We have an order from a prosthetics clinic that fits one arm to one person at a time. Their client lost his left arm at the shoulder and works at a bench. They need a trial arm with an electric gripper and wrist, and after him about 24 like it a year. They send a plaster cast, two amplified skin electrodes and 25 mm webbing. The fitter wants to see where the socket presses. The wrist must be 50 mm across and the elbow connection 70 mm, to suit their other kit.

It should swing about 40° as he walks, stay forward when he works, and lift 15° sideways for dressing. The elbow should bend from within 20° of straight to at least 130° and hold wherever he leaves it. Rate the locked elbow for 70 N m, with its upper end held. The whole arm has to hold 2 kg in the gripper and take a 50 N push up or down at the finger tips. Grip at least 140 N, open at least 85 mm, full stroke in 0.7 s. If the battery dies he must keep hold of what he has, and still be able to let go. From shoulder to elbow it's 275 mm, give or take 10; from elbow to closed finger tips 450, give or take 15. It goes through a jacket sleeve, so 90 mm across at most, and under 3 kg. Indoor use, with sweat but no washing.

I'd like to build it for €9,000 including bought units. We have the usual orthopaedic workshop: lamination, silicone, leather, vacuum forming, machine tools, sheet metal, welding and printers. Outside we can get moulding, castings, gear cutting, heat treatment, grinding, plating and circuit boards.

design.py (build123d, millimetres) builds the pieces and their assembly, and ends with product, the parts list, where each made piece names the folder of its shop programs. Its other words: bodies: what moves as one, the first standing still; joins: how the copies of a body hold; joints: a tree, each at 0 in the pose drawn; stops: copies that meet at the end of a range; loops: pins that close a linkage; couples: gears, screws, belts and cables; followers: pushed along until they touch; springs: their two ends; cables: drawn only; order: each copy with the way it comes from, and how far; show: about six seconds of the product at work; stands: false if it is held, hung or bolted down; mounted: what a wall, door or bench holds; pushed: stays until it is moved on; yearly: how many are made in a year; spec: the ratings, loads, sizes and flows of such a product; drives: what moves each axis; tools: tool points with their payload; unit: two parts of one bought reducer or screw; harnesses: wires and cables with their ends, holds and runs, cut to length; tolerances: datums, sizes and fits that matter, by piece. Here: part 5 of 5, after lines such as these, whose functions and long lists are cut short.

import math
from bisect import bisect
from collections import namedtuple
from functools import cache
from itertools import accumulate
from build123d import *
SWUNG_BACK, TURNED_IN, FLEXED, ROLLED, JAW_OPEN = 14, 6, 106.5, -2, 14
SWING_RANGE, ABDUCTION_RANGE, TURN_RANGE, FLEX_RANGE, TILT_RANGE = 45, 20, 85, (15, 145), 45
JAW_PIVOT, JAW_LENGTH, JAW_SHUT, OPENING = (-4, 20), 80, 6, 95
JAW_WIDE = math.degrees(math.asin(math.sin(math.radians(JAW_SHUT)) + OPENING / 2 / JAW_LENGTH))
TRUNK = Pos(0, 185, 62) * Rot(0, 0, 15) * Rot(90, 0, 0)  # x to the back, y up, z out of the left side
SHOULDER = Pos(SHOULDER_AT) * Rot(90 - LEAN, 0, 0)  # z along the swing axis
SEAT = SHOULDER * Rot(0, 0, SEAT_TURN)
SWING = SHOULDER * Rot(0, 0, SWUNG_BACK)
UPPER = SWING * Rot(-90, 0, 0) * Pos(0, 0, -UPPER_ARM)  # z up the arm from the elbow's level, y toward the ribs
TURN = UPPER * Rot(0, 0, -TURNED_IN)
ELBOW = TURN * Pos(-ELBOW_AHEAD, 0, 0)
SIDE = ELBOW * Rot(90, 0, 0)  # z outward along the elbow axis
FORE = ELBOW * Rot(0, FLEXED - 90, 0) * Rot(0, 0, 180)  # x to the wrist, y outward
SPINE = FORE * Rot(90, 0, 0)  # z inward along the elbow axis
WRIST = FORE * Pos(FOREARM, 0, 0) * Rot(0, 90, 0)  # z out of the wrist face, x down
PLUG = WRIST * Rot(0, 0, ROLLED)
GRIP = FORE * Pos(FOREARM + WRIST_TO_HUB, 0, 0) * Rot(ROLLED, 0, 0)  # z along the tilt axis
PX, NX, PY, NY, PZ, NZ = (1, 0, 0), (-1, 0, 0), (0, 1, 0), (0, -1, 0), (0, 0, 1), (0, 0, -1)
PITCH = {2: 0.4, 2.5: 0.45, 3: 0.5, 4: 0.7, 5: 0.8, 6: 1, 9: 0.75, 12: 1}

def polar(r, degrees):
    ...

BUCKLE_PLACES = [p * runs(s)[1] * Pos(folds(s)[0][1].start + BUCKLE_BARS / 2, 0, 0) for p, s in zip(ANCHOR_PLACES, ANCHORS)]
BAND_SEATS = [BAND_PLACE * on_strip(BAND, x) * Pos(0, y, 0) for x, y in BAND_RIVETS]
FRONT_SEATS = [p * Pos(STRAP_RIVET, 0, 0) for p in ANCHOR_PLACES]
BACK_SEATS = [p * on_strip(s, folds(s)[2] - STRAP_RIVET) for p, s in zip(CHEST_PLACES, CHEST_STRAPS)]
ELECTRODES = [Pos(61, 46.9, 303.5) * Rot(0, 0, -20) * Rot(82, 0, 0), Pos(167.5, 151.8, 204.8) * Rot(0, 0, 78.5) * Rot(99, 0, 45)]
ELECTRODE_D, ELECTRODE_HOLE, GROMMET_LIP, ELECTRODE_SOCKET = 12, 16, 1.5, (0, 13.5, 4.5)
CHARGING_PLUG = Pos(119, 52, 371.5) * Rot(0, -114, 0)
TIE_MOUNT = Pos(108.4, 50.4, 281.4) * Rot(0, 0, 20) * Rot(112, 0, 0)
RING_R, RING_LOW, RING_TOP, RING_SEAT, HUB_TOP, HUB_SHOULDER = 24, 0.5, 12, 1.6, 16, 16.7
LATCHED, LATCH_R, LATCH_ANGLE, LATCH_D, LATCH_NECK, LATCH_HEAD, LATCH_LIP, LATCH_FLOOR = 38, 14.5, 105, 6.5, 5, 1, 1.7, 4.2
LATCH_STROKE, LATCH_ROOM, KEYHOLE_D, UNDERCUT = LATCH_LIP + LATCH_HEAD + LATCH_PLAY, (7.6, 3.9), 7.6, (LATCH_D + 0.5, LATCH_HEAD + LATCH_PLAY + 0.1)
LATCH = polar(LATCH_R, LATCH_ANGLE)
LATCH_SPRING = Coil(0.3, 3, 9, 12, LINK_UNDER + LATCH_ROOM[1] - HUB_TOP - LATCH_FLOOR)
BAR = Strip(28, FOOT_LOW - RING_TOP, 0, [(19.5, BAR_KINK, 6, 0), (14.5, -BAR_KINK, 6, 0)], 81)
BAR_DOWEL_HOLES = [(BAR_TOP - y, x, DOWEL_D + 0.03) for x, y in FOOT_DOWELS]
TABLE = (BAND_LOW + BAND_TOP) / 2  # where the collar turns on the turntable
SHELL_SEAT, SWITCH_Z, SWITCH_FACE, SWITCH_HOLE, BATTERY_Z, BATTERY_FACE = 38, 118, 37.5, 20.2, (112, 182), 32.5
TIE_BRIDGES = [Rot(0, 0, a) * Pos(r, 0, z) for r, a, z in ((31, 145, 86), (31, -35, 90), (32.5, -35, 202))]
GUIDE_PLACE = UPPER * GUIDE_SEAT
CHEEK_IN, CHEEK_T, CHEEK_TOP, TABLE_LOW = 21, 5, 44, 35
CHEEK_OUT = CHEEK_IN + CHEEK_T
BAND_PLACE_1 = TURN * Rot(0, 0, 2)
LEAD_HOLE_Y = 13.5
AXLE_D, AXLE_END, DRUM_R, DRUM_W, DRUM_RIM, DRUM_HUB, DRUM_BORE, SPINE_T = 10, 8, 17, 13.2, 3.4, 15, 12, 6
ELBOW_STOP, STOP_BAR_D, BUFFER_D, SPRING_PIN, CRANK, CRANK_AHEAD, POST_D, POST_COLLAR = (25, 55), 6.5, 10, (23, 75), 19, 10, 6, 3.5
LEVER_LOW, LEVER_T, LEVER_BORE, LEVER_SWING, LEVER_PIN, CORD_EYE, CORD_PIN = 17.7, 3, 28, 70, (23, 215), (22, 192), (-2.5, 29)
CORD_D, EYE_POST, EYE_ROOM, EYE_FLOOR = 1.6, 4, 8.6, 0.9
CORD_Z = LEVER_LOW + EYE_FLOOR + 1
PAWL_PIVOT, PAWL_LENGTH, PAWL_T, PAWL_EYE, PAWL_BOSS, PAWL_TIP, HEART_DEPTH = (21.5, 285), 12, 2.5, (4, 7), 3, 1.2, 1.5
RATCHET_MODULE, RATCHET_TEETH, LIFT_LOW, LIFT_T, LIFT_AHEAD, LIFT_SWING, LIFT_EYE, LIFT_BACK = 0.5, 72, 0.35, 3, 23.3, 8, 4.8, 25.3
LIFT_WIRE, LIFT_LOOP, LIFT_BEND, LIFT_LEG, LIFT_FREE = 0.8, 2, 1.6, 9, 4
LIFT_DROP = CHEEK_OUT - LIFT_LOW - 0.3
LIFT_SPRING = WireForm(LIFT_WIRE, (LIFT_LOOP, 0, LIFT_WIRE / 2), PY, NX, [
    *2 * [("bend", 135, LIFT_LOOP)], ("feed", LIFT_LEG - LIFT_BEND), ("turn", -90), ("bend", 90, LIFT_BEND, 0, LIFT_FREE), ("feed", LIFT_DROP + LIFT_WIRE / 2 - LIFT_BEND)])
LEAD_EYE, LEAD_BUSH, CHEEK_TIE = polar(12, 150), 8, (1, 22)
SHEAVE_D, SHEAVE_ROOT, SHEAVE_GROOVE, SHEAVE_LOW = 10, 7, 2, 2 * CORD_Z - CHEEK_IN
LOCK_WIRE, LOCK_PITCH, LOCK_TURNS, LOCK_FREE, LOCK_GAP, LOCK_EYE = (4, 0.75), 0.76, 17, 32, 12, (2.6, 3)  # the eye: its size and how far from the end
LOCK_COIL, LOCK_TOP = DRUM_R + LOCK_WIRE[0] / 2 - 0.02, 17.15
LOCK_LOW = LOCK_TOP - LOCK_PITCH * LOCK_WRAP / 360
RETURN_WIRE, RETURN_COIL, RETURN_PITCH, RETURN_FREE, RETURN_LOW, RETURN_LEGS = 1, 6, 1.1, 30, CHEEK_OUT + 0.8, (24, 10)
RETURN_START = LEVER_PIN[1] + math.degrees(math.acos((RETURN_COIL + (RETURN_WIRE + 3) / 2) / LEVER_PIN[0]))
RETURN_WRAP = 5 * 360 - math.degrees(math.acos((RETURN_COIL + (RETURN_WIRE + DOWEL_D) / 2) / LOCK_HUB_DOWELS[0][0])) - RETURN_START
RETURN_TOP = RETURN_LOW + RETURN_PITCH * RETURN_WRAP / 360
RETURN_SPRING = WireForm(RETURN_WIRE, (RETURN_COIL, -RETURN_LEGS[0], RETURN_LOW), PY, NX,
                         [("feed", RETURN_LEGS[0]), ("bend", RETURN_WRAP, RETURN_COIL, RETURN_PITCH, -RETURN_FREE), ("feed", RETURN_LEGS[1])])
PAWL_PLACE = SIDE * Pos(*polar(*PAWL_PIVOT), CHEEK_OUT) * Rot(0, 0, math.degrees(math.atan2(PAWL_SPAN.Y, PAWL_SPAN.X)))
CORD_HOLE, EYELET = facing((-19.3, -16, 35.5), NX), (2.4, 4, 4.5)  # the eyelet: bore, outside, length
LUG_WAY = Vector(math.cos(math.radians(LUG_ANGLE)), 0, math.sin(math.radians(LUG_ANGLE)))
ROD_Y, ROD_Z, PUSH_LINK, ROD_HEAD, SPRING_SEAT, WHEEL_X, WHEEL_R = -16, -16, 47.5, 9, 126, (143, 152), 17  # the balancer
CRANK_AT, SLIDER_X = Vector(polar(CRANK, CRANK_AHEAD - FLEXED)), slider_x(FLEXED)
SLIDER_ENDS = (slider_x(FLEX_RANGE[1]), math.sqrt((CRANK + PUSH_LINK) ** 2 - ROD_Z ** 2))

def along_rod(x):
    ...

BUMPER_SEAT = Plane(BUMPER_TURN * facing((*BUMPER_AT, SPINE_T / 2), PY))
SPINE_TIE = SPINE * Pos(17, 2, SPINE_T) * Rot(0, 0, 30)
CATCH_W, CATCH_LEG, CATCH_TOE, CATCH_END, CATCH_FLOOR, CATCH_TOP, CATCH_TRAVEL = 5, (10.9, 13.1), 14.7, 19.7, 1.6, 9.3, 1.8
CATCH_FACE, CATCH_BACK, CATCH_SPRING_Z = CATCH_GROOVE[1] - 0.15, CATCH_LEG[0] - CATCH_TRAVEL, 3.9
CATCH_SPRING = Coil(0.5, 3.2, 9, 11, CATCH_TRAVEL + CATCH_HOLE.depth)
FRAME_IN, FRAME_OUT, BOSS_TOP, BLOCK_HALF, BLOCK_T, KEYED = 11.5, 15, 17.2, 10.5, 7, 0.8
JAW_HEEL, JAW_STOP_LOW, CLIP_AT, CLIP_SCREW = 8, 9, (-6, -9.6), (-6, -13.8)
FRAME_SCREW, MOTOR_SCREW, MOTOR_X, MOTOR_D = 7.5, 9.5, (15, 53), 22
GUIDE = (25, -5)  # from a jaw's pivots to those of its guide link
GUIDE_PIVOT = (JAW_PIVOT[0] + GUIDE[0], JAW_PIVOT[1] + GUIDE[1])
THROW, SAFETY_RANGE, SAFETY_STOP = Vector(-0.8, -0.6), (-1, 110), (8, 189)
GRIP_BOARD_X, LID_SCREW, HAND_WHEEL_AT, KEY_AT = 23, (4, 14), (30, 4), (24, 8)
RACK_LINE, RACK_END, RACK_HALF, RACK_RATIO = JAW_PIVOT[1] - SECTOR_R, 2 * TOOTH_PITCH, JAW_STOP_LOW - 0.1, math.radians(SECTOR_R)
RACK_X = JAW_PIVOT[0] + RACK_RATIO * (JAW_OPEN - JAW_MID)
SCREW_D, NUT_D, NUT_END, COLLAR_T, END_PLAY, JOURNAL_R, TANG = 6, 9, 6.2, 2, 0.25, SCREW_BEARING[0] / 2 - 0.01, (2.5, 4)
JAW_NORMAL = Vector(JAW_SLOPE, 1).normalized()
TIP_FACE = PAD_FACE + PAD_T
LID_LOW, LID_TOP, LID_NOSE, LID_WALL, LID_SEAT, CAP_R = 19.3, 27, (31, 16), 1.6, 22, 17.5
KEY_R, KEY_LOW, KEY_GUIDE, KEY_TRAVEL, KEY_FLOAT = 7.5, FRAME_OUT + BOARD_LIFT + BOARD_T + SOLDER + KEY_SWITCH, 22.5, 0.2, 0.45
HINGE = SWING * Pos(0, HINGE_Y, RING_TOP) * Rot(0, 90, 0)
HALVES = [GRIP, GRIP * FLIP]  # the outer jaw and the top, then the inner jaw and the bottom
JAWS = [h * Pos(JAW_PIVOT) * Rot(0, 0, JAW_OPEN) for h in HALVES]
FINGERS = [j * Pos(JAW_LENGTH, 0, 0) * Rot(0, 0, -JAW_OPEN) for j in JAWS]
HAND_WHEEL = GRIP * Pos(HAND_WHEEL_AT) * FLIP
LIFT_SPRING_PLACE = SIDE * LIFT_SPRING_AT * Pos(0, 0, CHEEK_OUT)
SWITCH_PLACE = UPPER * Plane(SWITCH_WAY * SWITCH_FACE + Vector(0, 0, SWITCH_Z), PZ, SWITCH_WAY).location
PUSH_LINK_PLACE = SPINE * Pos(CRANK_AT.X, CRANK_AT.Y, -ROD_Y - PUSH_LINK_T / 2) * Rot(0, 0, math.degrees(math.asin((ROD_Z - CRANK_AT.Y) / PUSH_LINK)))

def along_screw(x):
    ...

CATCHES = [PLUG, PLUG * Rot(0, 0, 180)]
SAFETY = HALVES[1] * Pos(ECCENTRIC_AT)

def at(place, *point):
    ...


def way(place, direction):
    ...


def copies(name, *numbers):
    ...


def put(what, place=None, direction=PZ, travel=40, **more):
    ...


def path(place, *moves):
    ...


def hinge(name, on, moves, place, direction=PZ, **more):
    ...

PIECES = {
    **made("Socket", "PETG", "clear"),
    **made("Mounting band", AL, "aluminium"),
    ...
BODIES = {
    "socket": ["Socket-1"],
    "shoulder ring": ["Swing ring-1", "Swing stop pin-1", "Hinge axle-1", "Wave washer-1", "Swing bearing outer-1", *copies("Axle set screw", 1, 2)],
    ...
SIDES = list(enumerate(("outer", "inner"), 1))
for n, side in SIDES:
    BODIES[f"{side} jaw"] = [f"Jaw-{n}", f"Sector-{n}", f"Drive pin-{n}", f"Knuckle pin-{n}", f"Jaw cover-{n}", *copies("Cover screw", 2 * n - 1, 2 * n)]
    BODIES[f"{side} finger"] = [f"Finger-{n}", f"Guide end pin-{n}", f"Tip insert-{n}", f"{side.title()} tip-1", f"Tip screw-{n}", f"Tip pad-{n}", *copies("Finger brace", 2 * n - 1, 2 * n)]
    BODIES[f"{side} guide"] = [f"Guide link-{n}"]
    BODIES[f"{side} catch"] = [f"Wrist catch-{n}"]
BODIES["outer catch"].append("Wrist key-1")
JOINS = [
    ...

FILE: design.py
    *([f"{side.title()} elbow cover-1", "Turntable-1", "clamp"] for _, side in SIDES),
    *([a, b, "glue"] for a, b in (("Tie mount-2", "Forearm spine-1"), ("Coaxial socket-1", "Wrist plug-1"), ("Wrist strut-1", "Wrist ring-1"), ("Wrist ring-1", "Forearm shell-1"),
                                  ("Wrist tape-1", "Forearm shell-1"), ("Tip pad-1", "Outer tip-1"), ("Tip pad-2", "Inner tip-1"), ("Hub wall-1", "Bearing block-1"),
                                  ("Nose cap-1", "Grip motor-1"), ("Cap magnet-1", "Hub cap-1"), ("Stop buffer-1", "Elbow stop pin-1"), ("Wrist tape-1", "Wrist ring-1"))),
    ["Cap magnet-1", "Tilt screw-1", "magnet"],
    ["Lead bush-1", "Inner cheek-1", "press"], ["Lead bush-2", "Tilt yoke-1", "press"],
    ["Wrist key-1", "Wrist catch-1", "glue"],
    ["Rack nut-1", "Rack-1", "glue"],  # high-strength thread lock
]

JAW_RANGE = [JAW_SHUT - JAW_OPEN, round(JAW_WIDE - JAW_OPEN, 1)]
ELBOW_RANGE, LOCK_OPEN = [f - FLEXED for f in FLEX_RANGE], LOCK_GAP + LOCK_FREE + 2
JOINTS = [
    # Nothing holds the shoulder between its stops and its latch: it hangs, and the wearer's trunk or other hand swings it
    hinge("shoulder swing", "socket", "shoulder ring", SWING * Pos(0, 0, 7), NZ, range=[0, SWING_RANGE], holds_by="hand"),
    hinge("abduction", "shoulder ring", "upper arm", HINGE, NZ, range=[0, ABDUCTION_RANGE], holds_by="hand"),
    {**hinge("latch", "upper arm", "latch", SWING * Pos(*LATCH, HUB_TOP), NZ, range=[0, LATCH_STROKE]), "type": "slide"},
    # The upper arm turns in any pose, but a bent forearm meets the chest before the inward stop
    hinge("upper arm rotation", "upper arm", "elbow fork", TURN * Pos(0, 0, TABLE), range=[-TURN_RANGE, TURN_RANGE], holds_by=["Band liner-1", "Elbow collar-1"],
          after={"shoulder swing": SWUNG_BACK, "abduction": 5, "elbow": -85}),
    hinge("lock release", "elbow fork", "release lever", SIDE * Pos(0, 0, LEVER_LOW), NZ, range=[0, LEVER_SWING]),
    hinge("pawl", "elbow fork", "pawl", PAWL_PLACE * Pos(0, 0, PAWL_T / 2), range=[-12, 25]),
    hinge("lift pawl", "elbow fork", "lift pawl", SIDE * Pos(*polar(*ELBOW_STOP), LIFT_LOW + LIFT_T / 2), NZ, range=[0, LIFT_SWING + 0.5]),
    hinge("cord sheave", "elbow fork", "cord sheave", SIDE * Pos(*CORD_PIN, CORD_Z)),
    # The wrap spring holds the forearm up and the lift pawl holds it down; one pull opens both
    hinge("elbow", "elbow fork", "forearm", ELBOW, PY, range=ELBOW_RANGE, holds_by=["Lock spring-1", "Lock drum-1"],
          after={"lock release": LOCK_OPEN, "shoulder swing": 0, "abduction": 0, "upper arm rotation": 0}),
    hinge("balancer crank", "elbow fork", "balancer link", PUSH_LINK_PLACE),
    {**hinge("balancer", "forearm", "balancer rod", along_rod(SPRING_SEAT), range=[math.floor(SLIDER_ENDS[0] - SLIDER_X), math.ceil(SLIDER_ENDS[1] - SLIDER_X)]), "type": "slide"},
    hinge("wrist rotation", "forearm", "wrist", WRIST),
    {**hinge("quick change", "wrist", "plug", PLUG * Pos(0, 0, -10), range=[0, 20], comes_out=True, holds_by=["Wrist catch-1", "Wrist coupling-1"],
             after={f"{side} catch": CATCH_TRAVEL for _, side in SIDES}), "type": "slide"},
    *({**hinge(f"{side} catch", "plug", f"{side} catch", CATCHES[n - 1] * Pos(0, CATCH_TOE, CATCH_SPRING_Z), NY, range=[0, CATCH_TRAVEL]), "type": "slide"} for n, side in SIDES),
    hinge("gripper tilt", "plug", "gripper", GRIP, range=[-TILT_RANGE, TILT_RANGE], holds_by=["Friction washer-1", "Tilt yoke-1"]),
    hinge("grip", "gripper", "outer jaw", JAWS[0], range=JAW_RANGE),
    hinge("inner jaw", "gripper", "inner jaw", JAWS[1]),
    {**hinge("key", "gripper", "key", GRIP * Pos(*KEY_AT, LID_TOP - 2), NZ, range=[0, KEY_TRAVEL], holds_by="hand"), "type": "slide"},
    {**hinge("rack", "gripper", "rack", along_screw(RACK_X), range=[round(RACK_RATIO * a, 3) for a in JAW_RANGE]), "type": "slide"},
    hinge("grip screw", "gripper", "grip screw", along_screw(JAW_PIVOT[0])),
    hinge("safety release", "gripper", "safety lever", SAFETY, NZ, range=list(SAFETY_RANGE), holds_by=["Safety wave washer-1", "Safety lever-1"]),
    hinge("hand wheel", "gripper", "hand wheel", HAND_WHEEL * Pos(0, 0, 8)),
    *(hinge(f"{side} knuckle", f"{side} jaw", f"{side} finger", FINGERS[n - 1]) for n, side in SIDES),
    *(hinge(f"{side} guide", f"{side} finger", f"{side} guide", FINGERS[n - 1] * Pos(GUIDE)) for n, side in SIDES),
]

INSIDE_ARM = path(GUIDE_PLACE, (0, 0, -20), (-110, 0, 0))
ORDER = [
    put("Socket-1"),
    put(["Upper patch-1", "Lower patch-1", "Band patch-1"], TRUNK, (-1, 0, 1)), put(["Rear patch-1", "Side patch-1"], TRUNK),
    *(put(f"{name}-{k}", p) for k, p in enumerate(ELECTRODES, 1) for name in ("Electrode grommet", "Electrode")), put("Tie mount-1", TIE_MOUNT),
    {"group": "link", "steps": [
        put("Abduction link-1"), put("Hinge bush-1", HINGE), put("Latch spring-1", SWING, NZ), put("Latch pin-1", SWING, NZ),
        {"group": "latch block", "steps": [put("Latch block-1"), put(copies("Latch dowel", 1, 2), SWING)]}, put("@latch block", SWING, NZ),
        put(["Long link screw-1", "Latch block screw-1"], SWING), put(copies("Link dowel", 1, 2), SWING, NZ), put("Upper arm bar-1", SWING, NZ), put(copies("Link screw", 1, 2), SWING)]},

    {"group": "shoulder", "steps": [
        put("Swing ring-1"), put("Swing stop pin-1", SWING, NZ), put(["Swing bearing outer-1", "Swing bearing inner-1"], SWING), put("Shoulder hub-1", SWING),
        put(["Hub spacer-1", *copies("Hub dowel", 1, 2, 3)], SWING, NZ),
        put("Anchor plate-1", SWING, NZ), put("Mounting band-1", SWING, NZ), put("Backing plate-1", SWING, NZ), put(copies("Hub screw", 1, 2, 3), SWING, NZ, 90),
        put("@link", SWING), put("Wave washer-1", SWING), put("Hinge axle-1", HINGE, travel=120), put(copies("Axle set screw", 1, 2), SWING)]},
    put("@shoulder", SWING, travel=120),
    *(step for k, p in enumerate(BAND_SEATS, 1) for step in (put(f"Band post-{k}", p), put(f"Band screw-{k}", p, NZ, 20))),
    *(put([f"Buckle-{k}", f"Buckle tongue-{k}"], p) for k, p in enumerate(BUCKLE_PLACES, 1)),
    put("Upper anchor strap-1", in_place="threaded"), put("Lower anchor strap-1", in_place="threaded"),
    put("Upper chest strap-1", in_place="threaded"), put("Lower chest strap-1", in_place="threaded"),
    *(step for k, p in enumerate(FRONT_SEATS + BACK_SEATS, 1) for step in (put(f"Rivet-{k}", p, NZ, 20), put(f"Strap rivet cap-{k}", p))),
    {"group": "upper arm", "steps": [
        put("Upper arm shell-1"), put("Cord guide-1", GUIDE_PLACE), put("Guide washer-1", path=INSIDE_ARM), put("Guide nut-1", path=INSIDE_ARM),
        put("Elbow collar-1", UPPER, NZ), put("Battery-1", UPPER, (0, -0.04, 1), 130), put("Main switch-1", SWITCH_PLACE), put("Elbow tape-1", in_place="wound")]},
    put("@upper arm", path=path(UPPER, (0, -2.5, 0), (0, 0, -130), (0, -100, 0))), put(copies("Shell sleeve", 1, 2), UPPER, NY), put(copies("Shell screw", 1, 2), UPPER, NY),
    put("Charging plug-1", SHOULDER, PY),

    {"group": "spring seat", "steps": [
        put("Balancer sleeve-1"), put("Balancer wheel-1", FORE, PX), put("Balancer bulkhead-1", FORE, PX), put("Sleeve circlip-1", FORE, PX),
        put("Spring guide-2", FORE, NX), put("Balancer spring-1", FORE, NX), put("Spring guide-1", FORE, NX),
        put("Balancer rod-1", FORE, NX, 120), put("Balancer link-1", FORE, NX), put("Rod pin-1", SPINE), put("Balancer shoe-1", SIDE)]},
    {"group": "inner cheek", "steps": [put("Inner cheek-1"), put("Anchor post-1", SIDE), put("Lead bush-1", SPINE)]},
    {"group": "stop bar", "steps": [put("Elbow stop pin-1"), put("Lift pawl-1", SPINE), put("Stop buffer-1", SPINE)]},
    {"group": "spine", "steps": [put("Forearm spine-1"), put(["Stop bumper-1", "Bumper stud-1"], SPINE * BUMPER_SEAT.location)]},
    {"group": "outer cover", "steps": [put("Outer elbow cover-1"), put("Cord eyelet-1", path=[*path(ELBOW * CORD_HOLE, (0, 0, 10)), *path(ELBOW, (0, 40, 0))])]},
    {"group": "lock", "steps": [  # it goes on the drum with its lever latched open
        put("Lock hub-1"), put(["Long dowel-1", "Elbow dowel-1", "Lock spring-1"], SIDE), put("Release lever-1", SIDE), put("Lever pin-1", SIDE),
        {"group": "outer cheek", "steps": [put("Outer cheek-1"), put("Cord sheave-1", SIDE, NZ), put(["Lock anchor pin-1", "Cord pin-1"], SIDE, NZ)]}, put("@outer cheek", SIDE),
        put(["Switch pawl-1", *copies("Lock hub screw", 1, 2, 3, 4)], SIDE), put("Pawl washer-1", SIDE), put("Pawl screw-1", SIDE)]},
    {"group": "turntable", "steps": [
        put("Turntable-1"), put(["Turn stop pin-1", *copies("Board spacer", 1, 2)], TURN), put("Turntable board-1", TURN), put(copies("Board screw", 1, 2), TURN)]},
    {"group": "coupling", "steps": [
        put("Wrist coupling-1"), put(["Wrist bearing outer-1", "Wrist bearing inner-1"], WRIST, NZ), put("Coupling circlip-1", WRIST, NZ)]},
    {"group": "wrist ring", "steps": [put("Wrist ring-1"), put("Wrist strut-1", WRIST, NZ)]},
    *({"group": f"band {k}", "steps": [put(f"Friction band-{k}"), put(f"Band liner-{k}", BAND_PLACE_1, w)]} for k, w in ((1, NX), (2, PX))),
    {"group": "elbow", "steps": [
        put("Lock drum-1"), put("Elbow bush-1", SIDE), put(["Elbow bush-2", *copies("Elbow dowel", 2, 3)], SPINE), put("@spine", SPINE), put([*copies("Drum screw", 1, 2, 3, 4), "Tie mount-2"], SPINE),
        put(copies("Board spacer", 3, 4), SIDE), put("Rotator board-1", SIDE), put(copies("Board screw", 3, 4), SIDE),
        put("@spring seat", SPINE, travel=60), put(copies("Bulkhead screw", 1, 2), SIDE),
        put("Elbow axle-1", SPINE, travel=70), put("@inner cheek", SPINE, travel=70), put("Post clip-1", SIDE, NX), put("Axle washer-1", SPINE), put("Axle screw-1", SPINE),
        put("@stop bar", SIDE, travel=70), put("@lock", SIDE), put(["Return spring-1", "Lift pawl spring-1"], SIDE), put(["Spring arbor-1", "Lift pawl screw-1"], SIDE), put("Arbor screw-1", SIDE),
        put("Forearm shell-1", FORE, travel=70), put(copies("Forearm screw", 3, 4), FORE),
        put("@wrist ring", WRIST, travel=140), put(copies("Elbow dowel", 4, 5), path=path(FORE, (0, 13, 0), (0, 0, -50))), put(copies("Strut screw", 1, 2), SIDE),
        put(["Rotator-1", "Rotator output-1"], WRIST, travel=80), put("@coupling", WRIST), put("Lock ring-1", WRIST), put("Wrist tape-1", in_place="wound"),
        put("Lower shell-1", FORE, NZ, 60), put(copies("Forearm screw", 1, 2), FORE, NZ),
        put("Underside cover-1", FORE, NZ), put(copies("Underside screw", 1, 2), FORE, NZ),
        put("Crook cover-1", FORE, travel=70), put("Crook screw-1", FORE, LUG_WAY), put("@turntable", TURN), put([*copies("Cheek dowel", 1, 2), "Cheek screw-1"], SIDE),
        put(copies("Cheek screw", 2, 3), SPINE),
        put("@outer cover", SIDE, travel=60), put("Inner elbow cover-1", SPINE, travel=60), put(copies("Elbow cover screw", 1, 2), SPINE, travel=60)]},

    *({"group": f"{side} jaw", "steps": [
        put(f"Finger-{n}"), put(f"Tip insert-{n}", FINGERS[n - 1], NY), put(f"{side.title()} tip-1", FINGERS[n - 1], NY), put([f"Tip screw-{n}", f"Tip pad-{n}"], FINGERS[n - 1], NY),
        put(copies("Finger brace", 2 * n - 1, 2 * n), FINGERS[n - 1], polar(-1, JAW_WIDE)), put(f"Guide link-{n}", JAWS[n - 1], NX, 60), put(f"Guide end pin-{n}", GRIP), put(f"Jaw-{n}", JAWS[n - 1], PY), put(f"Knuckle pin-{n}", GRIP),
        put(f"Sector-{n}", JAWS[n - 1], NX), put(f"Drive pin-{n}", GRIP)]} for n, side in SIDES),
    {"group": "top cover", "steps": [put("Top cover-1"), put("Gripper key-1", GRIP), put("Key clip-1", path=path(GRIP, (-8, 0, 0), (0, 0, -30)))]},
    {"group": "hub cap", "steps": [put("Hub cap-1"), put("Cap magnet-1", GRIP, NZ)]},
    *({"group": f"{side} catch", "steps": [put(f"Wrist catch-{n}"), put(f"Catch spring-{n}", CATCHES[n - 1], NY)]} for n, side in SIDES),
    {"group": "plug", "steps": [
        put("Wrist plug-1"), put("Coaxial socket-1", PLUG), *(put(f"@{side} catch", path=path(CATCHES[n - 1], (0, 0.1 - CATCH_TRAVEL, 0), (0, 0, 30))) for n, side in SIDES),
        put("Wrist bracket-1", PLUG), put(copies("Bracket screw", 1, 2), PLUG), put("Wrist key-1", PLUG, PY),
        put("Tilt yoke-1", PLUG), put(["Lead bush-2", *copies("Yoke screw", 1, 2)], PLUG, travel=60)]},
    {"group": "rack", "steps": [put("Rack-1"), put("Rack nut-1", GRIP, PX), put("Grip screw-1", GRIP, PX)]},
    {"group": "gripper", "steps": [
        put("Bearing block-2"), put(["Screw bearing outer-2", "Screw bearing inner-2"], GRIP, PX), put(["Grip motor-1", "Grip motor output-1", "Override shaft-1"], GRIP, PX),
        *(put(what, GRIP, NX, 60) for what in (copies("Motor screw", 1, 2), "Thrust washer-2", "Thrust bearing-2", "Thrust collar-2", "@rack", "Thrust collar-1", "Thrust bearing-1",
                                               "Thrust washer-1", ["Screw bearing outer-1", "Screw bearing inner-1"], "Bearing block-1")),
        put("@outer jaw", GRIP, PY), put("@inner jaw", GRIP, NY),
        put(copies("Guide spacer", 1, 3), GRIP), put("Frame plate-1", GRIP), put(copies("Frame screw", 1, 2, 3, 4), GRIP),
        *(put(what, GRIP, NZ) for what in (copies("Guide spacer", 2, 4), "Lower frame plate-1", copies("Frame screw", 5, 6, 7, 8), ["Safety eccentric-1", "Safety stop pin-1"])),
        put([*copies("Pivot pin", 1, 2), "Guide root pin-1"], GRIP),
        *(step for n, _ in SIDES for step in (put(f"Jaw cover-{n}", JAWS[n - 1], PY), put(copies("Cover screw", 2 * n - 1, 2 * n), JAWS[n - 1], JAW_NORMAL))),
        put(copies("Board spacer", 5, 6), GRIP), put("Gripper board-1", GRIP), put(copies("Board screw", 5, 6), GRIP), put("Hub wall-1", GRIP, NX), put("Cable clip-1", GRIP), put("Clip screw-1", GRIP),
        *(put(f"Friction washer-{k}", h) for k, h in enumerate(HALVES, 1)), put("@plug", GRIP, NX, 60),
        *(put(what, h) for k, h in enumerate(HALVES, 1) for what in (f"Tilt shim-{k}", *copies("Disc spring", 2 * k - 1, 2 * k), f"Tilt screw-{k}")),
        put("Nose cap-1", GRIP, PX, 20), put("@top cover", GRIP), put(copies("Body screw", 1, 2), GRIP), put("@hub cap", GRIP),
        put("Safety lever-1", GRIP, NZ), put("Safety wave washer-1", GRIP, NZ), put("Bottom cover-1", GRIP, NZ), put(copies("Body screw", 3, 4), GRIP, NZ), put("Hand wheel-1", GRIP, NZ), put("Wheel screw-1", GRIP, NZ)]},
    {"group": "lower arm", "steps": [  # tried on the bench before it is hung on the upper arm; the catches give way as the wrist clicks together
        put("@gripper"), put("@elbow", WRIST, NZ, aside={c: path(CATCHES[n - 1], (0, 0.1 - CATCH_TRAVEL, 0))[0] for n, side in SIDES for c in BODIES[f"{side} catch"]})]},
    put("@lower arm", UPPER, NZ), put("@band 1", BAND_PLACE_1, PX), put("@band 2", path=path(BAND_PLACE_1, (-28, 0, 0), (0, -120, 0))),
    put("Friction screw-1", BAND_PLACE_1, PX), put("Friction screw-2", BAND_PLACE_1, NX),
]


def lead(on, place, point, out, row, by="lead", **more):
    return {"on": on, "by": by, "at": at(place, *point), "out": way(place, out), "row": way(place, row), **more}


def hold(by, on, place, point, along):
    return {**({"by": by, "on": on} if by else {}), "at": at(place, *point), "along": way(place, along)}


def tie(on, place, point, along):
    return {"tie": on, **hold(None, None, place, point, along)}


def led(place, *points):
    return [at(place, *p) for p in points]


def bus(a, b, signals, colours=("red", "black", "white", "yellow")):
    return [[net, f"{a}.{k}", f"{b}.{k}", f"AWG28 silicone {colour}", amps]
            for k, (net, colour, amps) in enumerate(zip(("+7V4", "GND", *signals), colours, (RUNNING, RUNNING, 0.001, 0.001)), 1)]


def switch_tabs(row):
    return lead("Main switch-1", SWITCH_PLACE, (5 * row, 0, -13), NZ, PY, "spade 2.8", pitch=5)


def motor_pair(a, b):
    return [[f"M{k}", f"{a}.{k}", f"{b}.{k}", f"AWG28 silicone {colour}", RUNNING] for k, colour in ((1, "orange"), (2, "brown"))]


RUNNING, COMMANDS = 0.7, ("OPEN", "CLOSE")  # amperes, and the lines to the gripper
HARNESSES = [
    {"name": "Supply", "after": "Main switch-1",
     "ends": {"battery": lead("Battery-1", UPPER, (-12, 20, BATTERY_Z[0]), NZ, PX), "common": switch_tabs(0), "on": switch_tabs(-1), "board": {"board": "Turntable board-1", "ref": "J1"}},
     "holds": {"tabs": hold(None, None, UPPER, (-3, 4, 101), (-0.5, 0.3, -1)), "wall": tie("Upper arm shell-1", UPPER * TIE_BRIDGES[0], (-1.5, 0, 0), NZ)},
     "runs": [["battery", 38, "wall"], ["common", 23, "tabs"], ["on", 19, "tabs", 33, "wall"], ["wall", 85, *led(UPPER, (-18, 14, 68), (-2, 12, 78), (-6, 2, 78)), "board"]],
     "wires": [[net, a, b, f"AWG28 silicone {colour}", RUNNING] for net, a, b, colour in (
         ("PACK", "battery.1", "board.1", "red"), ("FUSED", "board.2", "common.1", "orange"), ("+7V4", "on.1", "board.3", "yellow"),
         ("GND", "battery.2", "common.2", "black"), ("GND", "on.2", "board.4", "blue"))]},
    {"name": "Shoulder", "after": "Charging plug-1",
     "ends": {**{end: lead(f"Electrode-{k}", ELECTRODES[k - 1], ELECTRODE_SOCKET, PY, PX, "JST SH 3") for k, end in ((1, "chest"), (2, "back"))},
              "charger": lead("Charging plug-1", CHARGING_PLUG, (0, 0, 0), NZ, PX, "SL 2", drawn="Charging plug-1"), "off": switch_tabs(1),
              "board": {"board": "Turntable board-1", "ref": "J2"}},
     "holds": {"blade": hold("tape", "Socket-1", Location(), (153.5, 100, 249), (-0.35, -0.7, 0.6)),
               "pair": hold(None, None, SHOULDER, (28, 38, -24), PY), "fork": hold(None, None, SHOULDER, (47, 61, -24), (-0.5, -1, 0)),
               "band": tie("Tie mount-1", TIE_MOUNT, (0, 0, 5.3), NY), "top": tie("Upper arm shell-1", UPPER * TIE_BRIDGES[2], (-1.8, 0, 0), NZ),
               "low": tie("Upper arm shell-1", UPPER * TIE_BRIDGES[1], (-1.3, 0, 0), NZ)},
     "runs": [["chest", 75, "pair"], {"via": ["back", 60, "blade", 114, [135, 63.5, 281], [131, 56, 305], "pair"], "cover": "grey sleeve"},
              {"via": ["pair", 66, *led(SHOULDER, (33, 60, -24), (47, 75, -23), (52, 70, -23)), "fork"], "cover": "grey sleeve"},
              ["charger", 32, *led(SHOULDER, (34, 75, -22)), "fork"], {"via": ["fork", 100, "band"], "cover": "tape"},
              {"via": ["band", 100, *led(SEAT, (28, -38, -14)), "top"], "cover": "grey sleeve"}, ["top", 104, "off"],
              ["top", 115, "low", 90, *led(UPPER, (20, -12, 70), (12, 0, 84), (2, -6, 82)), "board"]],
     "wires": [*([net, f"{end}.{pin}", f"board.{2 * pin - 2 + k}", f"AWG30 silicone {colour}", 0.001] for k, end in ((1, "chest"), (2, "back"))
                 for pin, (net, colour) in enumerate((("+7V4", "grey"), ("GND", "blue"), (f"EMG{k}", "white")), 1)),
               ["CHARGE+", "charger.1", "off.1", "AWG28 silicone red", 0.3], ["CHARGE-", "charger.2", "off.2", "AWG28 silicone black", 0.3]]},
    {"name": "Elbow", "after": "Axle screw-1",
     "ends": {"up": {"board": "Turntable board-1", "ref": "J3", "after": "@turntable"}, "down": {"board": "Rotator board-1", "ref": "J1"}},
     "holds": {"notch": hold(None, None, TURN, (0, CHEEK_IN - 1, 38.6), (0, 1, -0.4)),
               "cheek": tie("Inner cheek-1", SIDE, (*CHEEK_TIE, -CHEEK_OUT - 1.2), (-0.5, -1, 0)), "hub": tie("Tie mount-2", SPINE_TIE, (0, 0, 4.7), NY),
               "floor": hold("tape", "Forearm spine-1", SPINE, (38, -24.5, SPINE_T + 1.3), PX), "window": hold("tape", "Forearm spine-1", SPINE, (73, -24.5, SPINE_T + 1.3), PX)},
     "runs": [["up", 27, *led(TURN, (0, LEAD_HOLE_Y, 50), (0, 15, 42)), "notch"], {"via": ["notch", 22, *led(TURN, (-1.5, 27, 31)), "cheek"], "cover": "black sleeve"},
              ["cheek", 54, *led(SIDE, (*LEAD_EYE, -27), (*LEAD_EYE, -19), (-10, 14, -12)), "hub",
               42, *led(SPINE, (23, -20, SPINE_T + 1.5)), "floor", 35, "window", 54, *led(SPINE, (85, -20, SPINE_T - 1), (92, -5, -3)), "down"]],
     "wires": bus("up", "down", ("EMG1", "EMG2"))},
    {"name": "Slip ring", "after": "Rotator-1",
     "ends": {"board": {"board": "Rotator board-1", "ref": "J2"}, "ring": lead("Rotator-1", WRIST, (6, 4, -60), NZ, PX)},
     "runs": [["board", 104, *led(FORE, (160, 12, -9), (200, 11, -6)), "ring"]], "wires": bus("board", "ring", COMMANDS)},
    {"name": "Rotator motor", "after": "Rotator-1",
     "ends": {"board": {"board": "Rotator board-1", "ref": "J3"}, "motor": lead("Rotator-1", WRIST, (-4, 4, -60), NZ, PX)},
     "runs": [{"via": ["board", 104, *led(FORE, (160, 11, 0), (200, 10, 3)), "motor"], "cover": "twisted"}], "wires": motor_pair("board", "motor")},
    {"name": "Gripper", "after": "Tilt screw-2",
     "ends": {"wrist": lead("Coaxial socket-1", PLUG, (0, 0, -0.5), PZ, PY), "board": {"board": "Gripper board-1", "ref": "J1", "after": "Board screw-6"}},
     "holds": {"plate": {"by": "Cable clip-1", **hold(None, None, GRIP, (*CLIP_AT, FRAME_OUT + 1.9), PX)}},
     "runs": [["wrist", 60, *led(GRIP, (-33, 0, 2), (-32, 0, 13), (-24, 0, 17), (-14, -8.5, 16.8)), "plate", 15, *led(GRIP, (-1, -10.2, 16.6), (3.5, -9.4, 17.2)), "board"]],
     "wires": bus("wrist", "board", COMMANDS, ("brown", "black", "grey", "blue"))},
    {"name": "Grip motor", "after": "Board screw-6",
     "ends": {"board": {"board": "Gripper board-1", "ref": "J3"}, "motor": lead("Grip motor-1", GRIP, (47, 0, MOTOR_D / 2), PZ, PY)},
     "runs": [["board", 15, "motor"]], "wires": motor_pair("board", "motor")},
]
LOCK_CORD = [*(("release lever", SIDE * Pos(polar(*CORD_EYE)), (*polar(r, a), CORD_Z))
               for r, a in ((6, 68), *(((EYE_POST + CORD_D) / 2 + 0.1, a) for a in range(10, -240, -60)), (6, 72))),
             ("elbow fork", SIDE, (*polar(19, 135), CORD_Z)),
             *(("elbow fork", SIDE * Pos(CORD_PIN), (*polar((SHEAVE_ROOT + CORD_D) / 2 + 0.05, a), CORD_Z)) for a in range(-48, 100, 35)),
             *(("elbow fork", ELBOW * CORD_HOLE, (0, 0, z)) for z in (1, -EYELET[2])),
             ("elbow fork", ELBOW, (-29, -16, 38)), *(("upper arm", UPPER, p) for p in (
                 (-39, -16, 52), (-42.5, -15, 58), (-44, -17, 56.5), (-41, -18, 55.5), (-41.5, -16, 61),
                 (-39, -18, 100), (-35.7, -20.6, 134.5), (-35.7, -20.6, 140.5), (-39, -22.5, 145.5), (-47, -25, 146), (-52, -25, 148.5), (-54, -27, 146.5), (-52, -25, 144), (-50, -23, 147),
                 (-58, -25, 153), (-68, -25, 161), (-74, -25, 158.5), (-73, -25, 152), (-67, -25, 148.5), (-55, -25, 147), (-49, -25, 145)))]
AT_REST = dict.fromkeys(("shoulder swing", "abduction", "upper arm rotation", "elbow", "wrist rotation", "gripper tilt", "grip"), 0)
REACHING = {"shoulder swing": SWING_RANGE, "abduction": 0, "upper arm rotation": 0, "elbow": -55}

product = {
    "name": "Shoulder-level prosthetic arm with myoelectric gripper",
    "yearly": 24,
    "pieces": PIECES,
    "bodies": BODIES,
    "joins": JOINS,
    "joints": JOINTS,
    "stops": [
        *({"joint": joint, "at": end, "between": pair} for joint, ends, pair in (
            ("shoulder swing", (0, SWING_RANGE), ["Swing stop pin-1", "Anchor plate-1"]), ("abduction", (0,), ["Upper arm bar-1", "Swing ring-1"]),
            ("abduction", (ABDUCTION_RANGE,), ["Abduction link-1", "Swing ring-1"]), ("upper arm rotation", (-TURN_RANGE, TURN_RANGE), ["Turn stop pin-1", "Elbow collar-1"]),
            ("lock release", (0, LEVER_SWING), ["Lever pin-1", "Outer cheek-1"]), ("lift pawl", (0,), ["Lift pawl-1", "Lock drum-1"]),
            ("elbow", ELBOW_RANGE[:1], ["Stop bumper-1", "Stop buffer-1"]), ("elbow", ELBOW_RANGE[1:], ["Forearm spine-1", "Stop buffer-1"]),
            ("gripper tilt", (TILT_RANGE,), ["Pivot pin-1", "Tilt yoke-1"]), ("gripper tilt", (-TILT_RANGE,), ["Pivot pin-2", "Tilt yoke-1"]),
            *((f"{side} catch", (0, CATCH_TRAVEL), [f"Wrist catch-{n}", "Wrist plug-1"]) for n, side in SIDES),
            ("safety release", SAFETY_RANGE, ["Safety lever-1", "Safety stop pin-1"]), ("grip", JAW_RANGE[1:], ["Jaw-1", "Frame plate-1"])) for end in ends)],
    "loops": [{"between": ["balancer link", "balancer rod"], "at": at(along_rod(SLIDER_X)), "axis": way(SPINE, PZ)},
              *({"between": pair, "at": at(half, *GUIDE_PIVOT, 0), "axis": way(GRIP, PZ)} for half, pair in zip(HALVES, (["outer guide", "gripper"], ["inner guide", "safety lever"])))],
    "couples": [{"follows": "rack", "drive": "grip", "ratio": RACK_RATIO, "between": ["Rack-1", "Sector-1"]},
                {"follows": "inner jaw", "drive": "rack", "ratio": 1 / RACK_RATIO, "between": ["Sector-2", "Rack-1"]},
                {"follows": "grip screw", "drive": "rack", "ratio": -360 / PITCH[SCREW_D], "between": ["Grip screw-1", "Rack nut-1"]},
                {"follows": "hand wheel", "drive": "grip screw", "ratio": 1, "between": ["Override shaft-1", "Grip motor output-1"], "unit": True}],
    "followers": [{"joint": "latch", "between": ["Latch pin-1", "Shoulder hub-1"], "toward": 1},
                  {"joint": "pawl", "between": ["Switch pawl-1", "Release lever-1"], "pushed": True},
                  {"joint": "lift pawl", "between": ["Lift pawl-1", "Lever pin-1"], "toward": -1}],
    "springs": [{"copy": "Latch spring-1", "from": ["upper arm", at(SWING, *LATCH, HUB_TOP + LATCH_FLOOR + LATCH_SPRING.fitted)], "to": ["latch", at(SWING, *LATCH, HUB_TOP + LATCH_FLOOR)]},
                {"copy": "Lock spring-1", "from": ["elbow fork", at(SIDE, *polar(*SPRING_PIN), LOCK_TOP)], "to": ["release lever", at(SIDE, *polar(LEVER_PIN[0], LEVER_PIN[1] - LOCK_GAP), LOCK_LOW)]},
                {"copy": "Lift pawl spring-1", "from": ["elbow fork", at(LIFT_SPRING_PLACE, *LIFT_SPRING.start)], "to": ["lift pawl", at(LIFT_SPRING_PLACE, LIFT_LEG, -LIFT_LOOP, -LIFT_DROP)]},
                {"copy": "Return spring-1", "from": ["elbow fork", at(SIDE * Rot(0, 0, RETURN_START + RETURN_WRAP), RETURN_COIL, RETURN_LEGS[1], RETURN_TOP)],
                 "to": ["release lever", at(SIDE * Rot(0, 0, RETURN_START), *RETURN_SPRING.start)]},
                *({"copy": f"Catch spring-{n}", "from": ["plug", at(CATCHES[n - 1], 0, CATCH_BACK, CATCH_SPRING_Z)],
                   "to": [f"{side} catch", at(CATCHES[n - 1], 0, CATCH_BACK + CATCH_SPRING.fitted, CATCH_SPRING_Z)]} for n, side in SIDES),
                {"copy": "Balancer spring-1", "from": ["forearm", at(along_rod(SPRING_SEAT))], "to": ["balancer rod", at(along_rod(SLIDER_X + ROD_HEAD))]}],
    # One rail: +7V4, 1 A, from the 0.9 Ah pack through the resettable 1.1 A fuse on the turntable board and the main switch, which cuts both drives.
    # The switch gives both poles of the fused pack either to the arm or to the charging plug, so a charger never reaches the electrodes.
    # Each motor board makes its own +3V3, 10 mA. Electrodes, 1 mA each: Shoulder harness to J2 of the turntable board, and on to the rotator board alone.
    # Its controller changes over at a co-contraction, and either drives the rotator or pulses the gripper's OPEN or CLOSE line: only one drive runs at a time.
    # Rotator, 1 A at stall: DRV8837 on the rotator board, fed by the Elbow harness; Rotator motor harness from its J3.
    # Grip motor, 1 A at stall: DRV8837 on the gripper board, fed through the Slip ring and Gripper harnesses; Grip motor harness from its J3.
    # The one cable below is the braided pull cord of the elbow lock; the 20 mm between its eye and its knot are taken up when the upper arm turns.
    "cables": [{"d": CORD_D, "finish": "#262626 fabric", "through": [[body_name, at(place, *p)] for body_name, place, p in LOCK_CORD]}],
    "harnesses": HARNESSES,
    # Grip: 0.95 N m x 82 x 0.33 for both jaws is 25 N m, or 160 N on 80 mm, and 68 degrees a second opens them 180 mm a second.
    # The torque is that of the slow gear at the end of a grasp, which the screw then holds without current, and the speed that of the fast gear
    # The rotator's torques are estimates. 2 kg in the jaws ask 1.75 N m at full tilt, which no such rotator gives: it turns them up to 35 degrees of tilt for a moment,
    # and up to 13 degrees without end; at full tilt it turns 0.5 kg without end.
    "drives": [{"joint": "wrist rotation", "by": ["Rotator-1", "Rotator output-1"], "rated": 0.6, "peak": 1.5, "speed": 81},
               {"joint": "grip", "by": ["Grip motor-1", "Grip motor output-1"], "rated": 25, "peak": 25, "speed": 68}],
    "tools": [{"on": "Outer tip-1", "at": at(FINGERS[0], 44, TIP_FACE, 0), "payload_kg": 2}],
    "tolerances": {"Upper arm bar": {"features": [{"at": [x, y, BAR.t / 2], "size": "H9", "position": 0.06} for x, y, _ in BAR_DOWEL_HOLES]},
                   "together": [["Shoulder hub", "Anchor plate"], ["Shoulder hub", "Mounting band"], ["Anchor plate", "Mounting band"]]},
    "order": ORDER,
    "show": [{"move": {**AT_REST, "lock release": LOCK_OPEN}, "seconds": 0.3},
             {"move": {**REACHING, "grip": 29}, "seconds": 1.5},
             {"move": {**REACHING, "shoulder swing": LATCHED, "lock release": 0, "grip": -2}, "seconds": 0.7},
             {"move": {"wrist rotation": 90, "gripper tilt": 20}, "seconds": 1.3},
             {"move": {**REACHING, "lock release": LOCK_OPEN}, "seconds": 0.4},
             {"move": {**REACHING, "elbow": -15, "abduction": 15}, "seconds": 0.8},
             {"move": {"lock release": 0, "shoulder swing": 20, "upper arm rotation": 35, "wrist rotation": 0}, "seconds": 1.4},
             {"move": {"grip": 28, "lock release": LOCK_OPEN}, "seconds": 0.6},
             {"move": AT_REST, "seconds": 1.3},
             {"move": {"lock release": 0}, "seconds": 0.3}],
    "stands": False,
    "mounted": ["Socket-1"],  # worn, and held on by the chest straps
    # 70 N m is the locked elbow's own rating against a hanging load, with its collar held; shoulder and socket are sized for the 2 kg payload and a push of 50 N
    "spec": {"grams": 2570, "volts": 7.4, "watts": 7.4, "loads": [{"joint": "elbow", "newton_metres": 70}]},
}
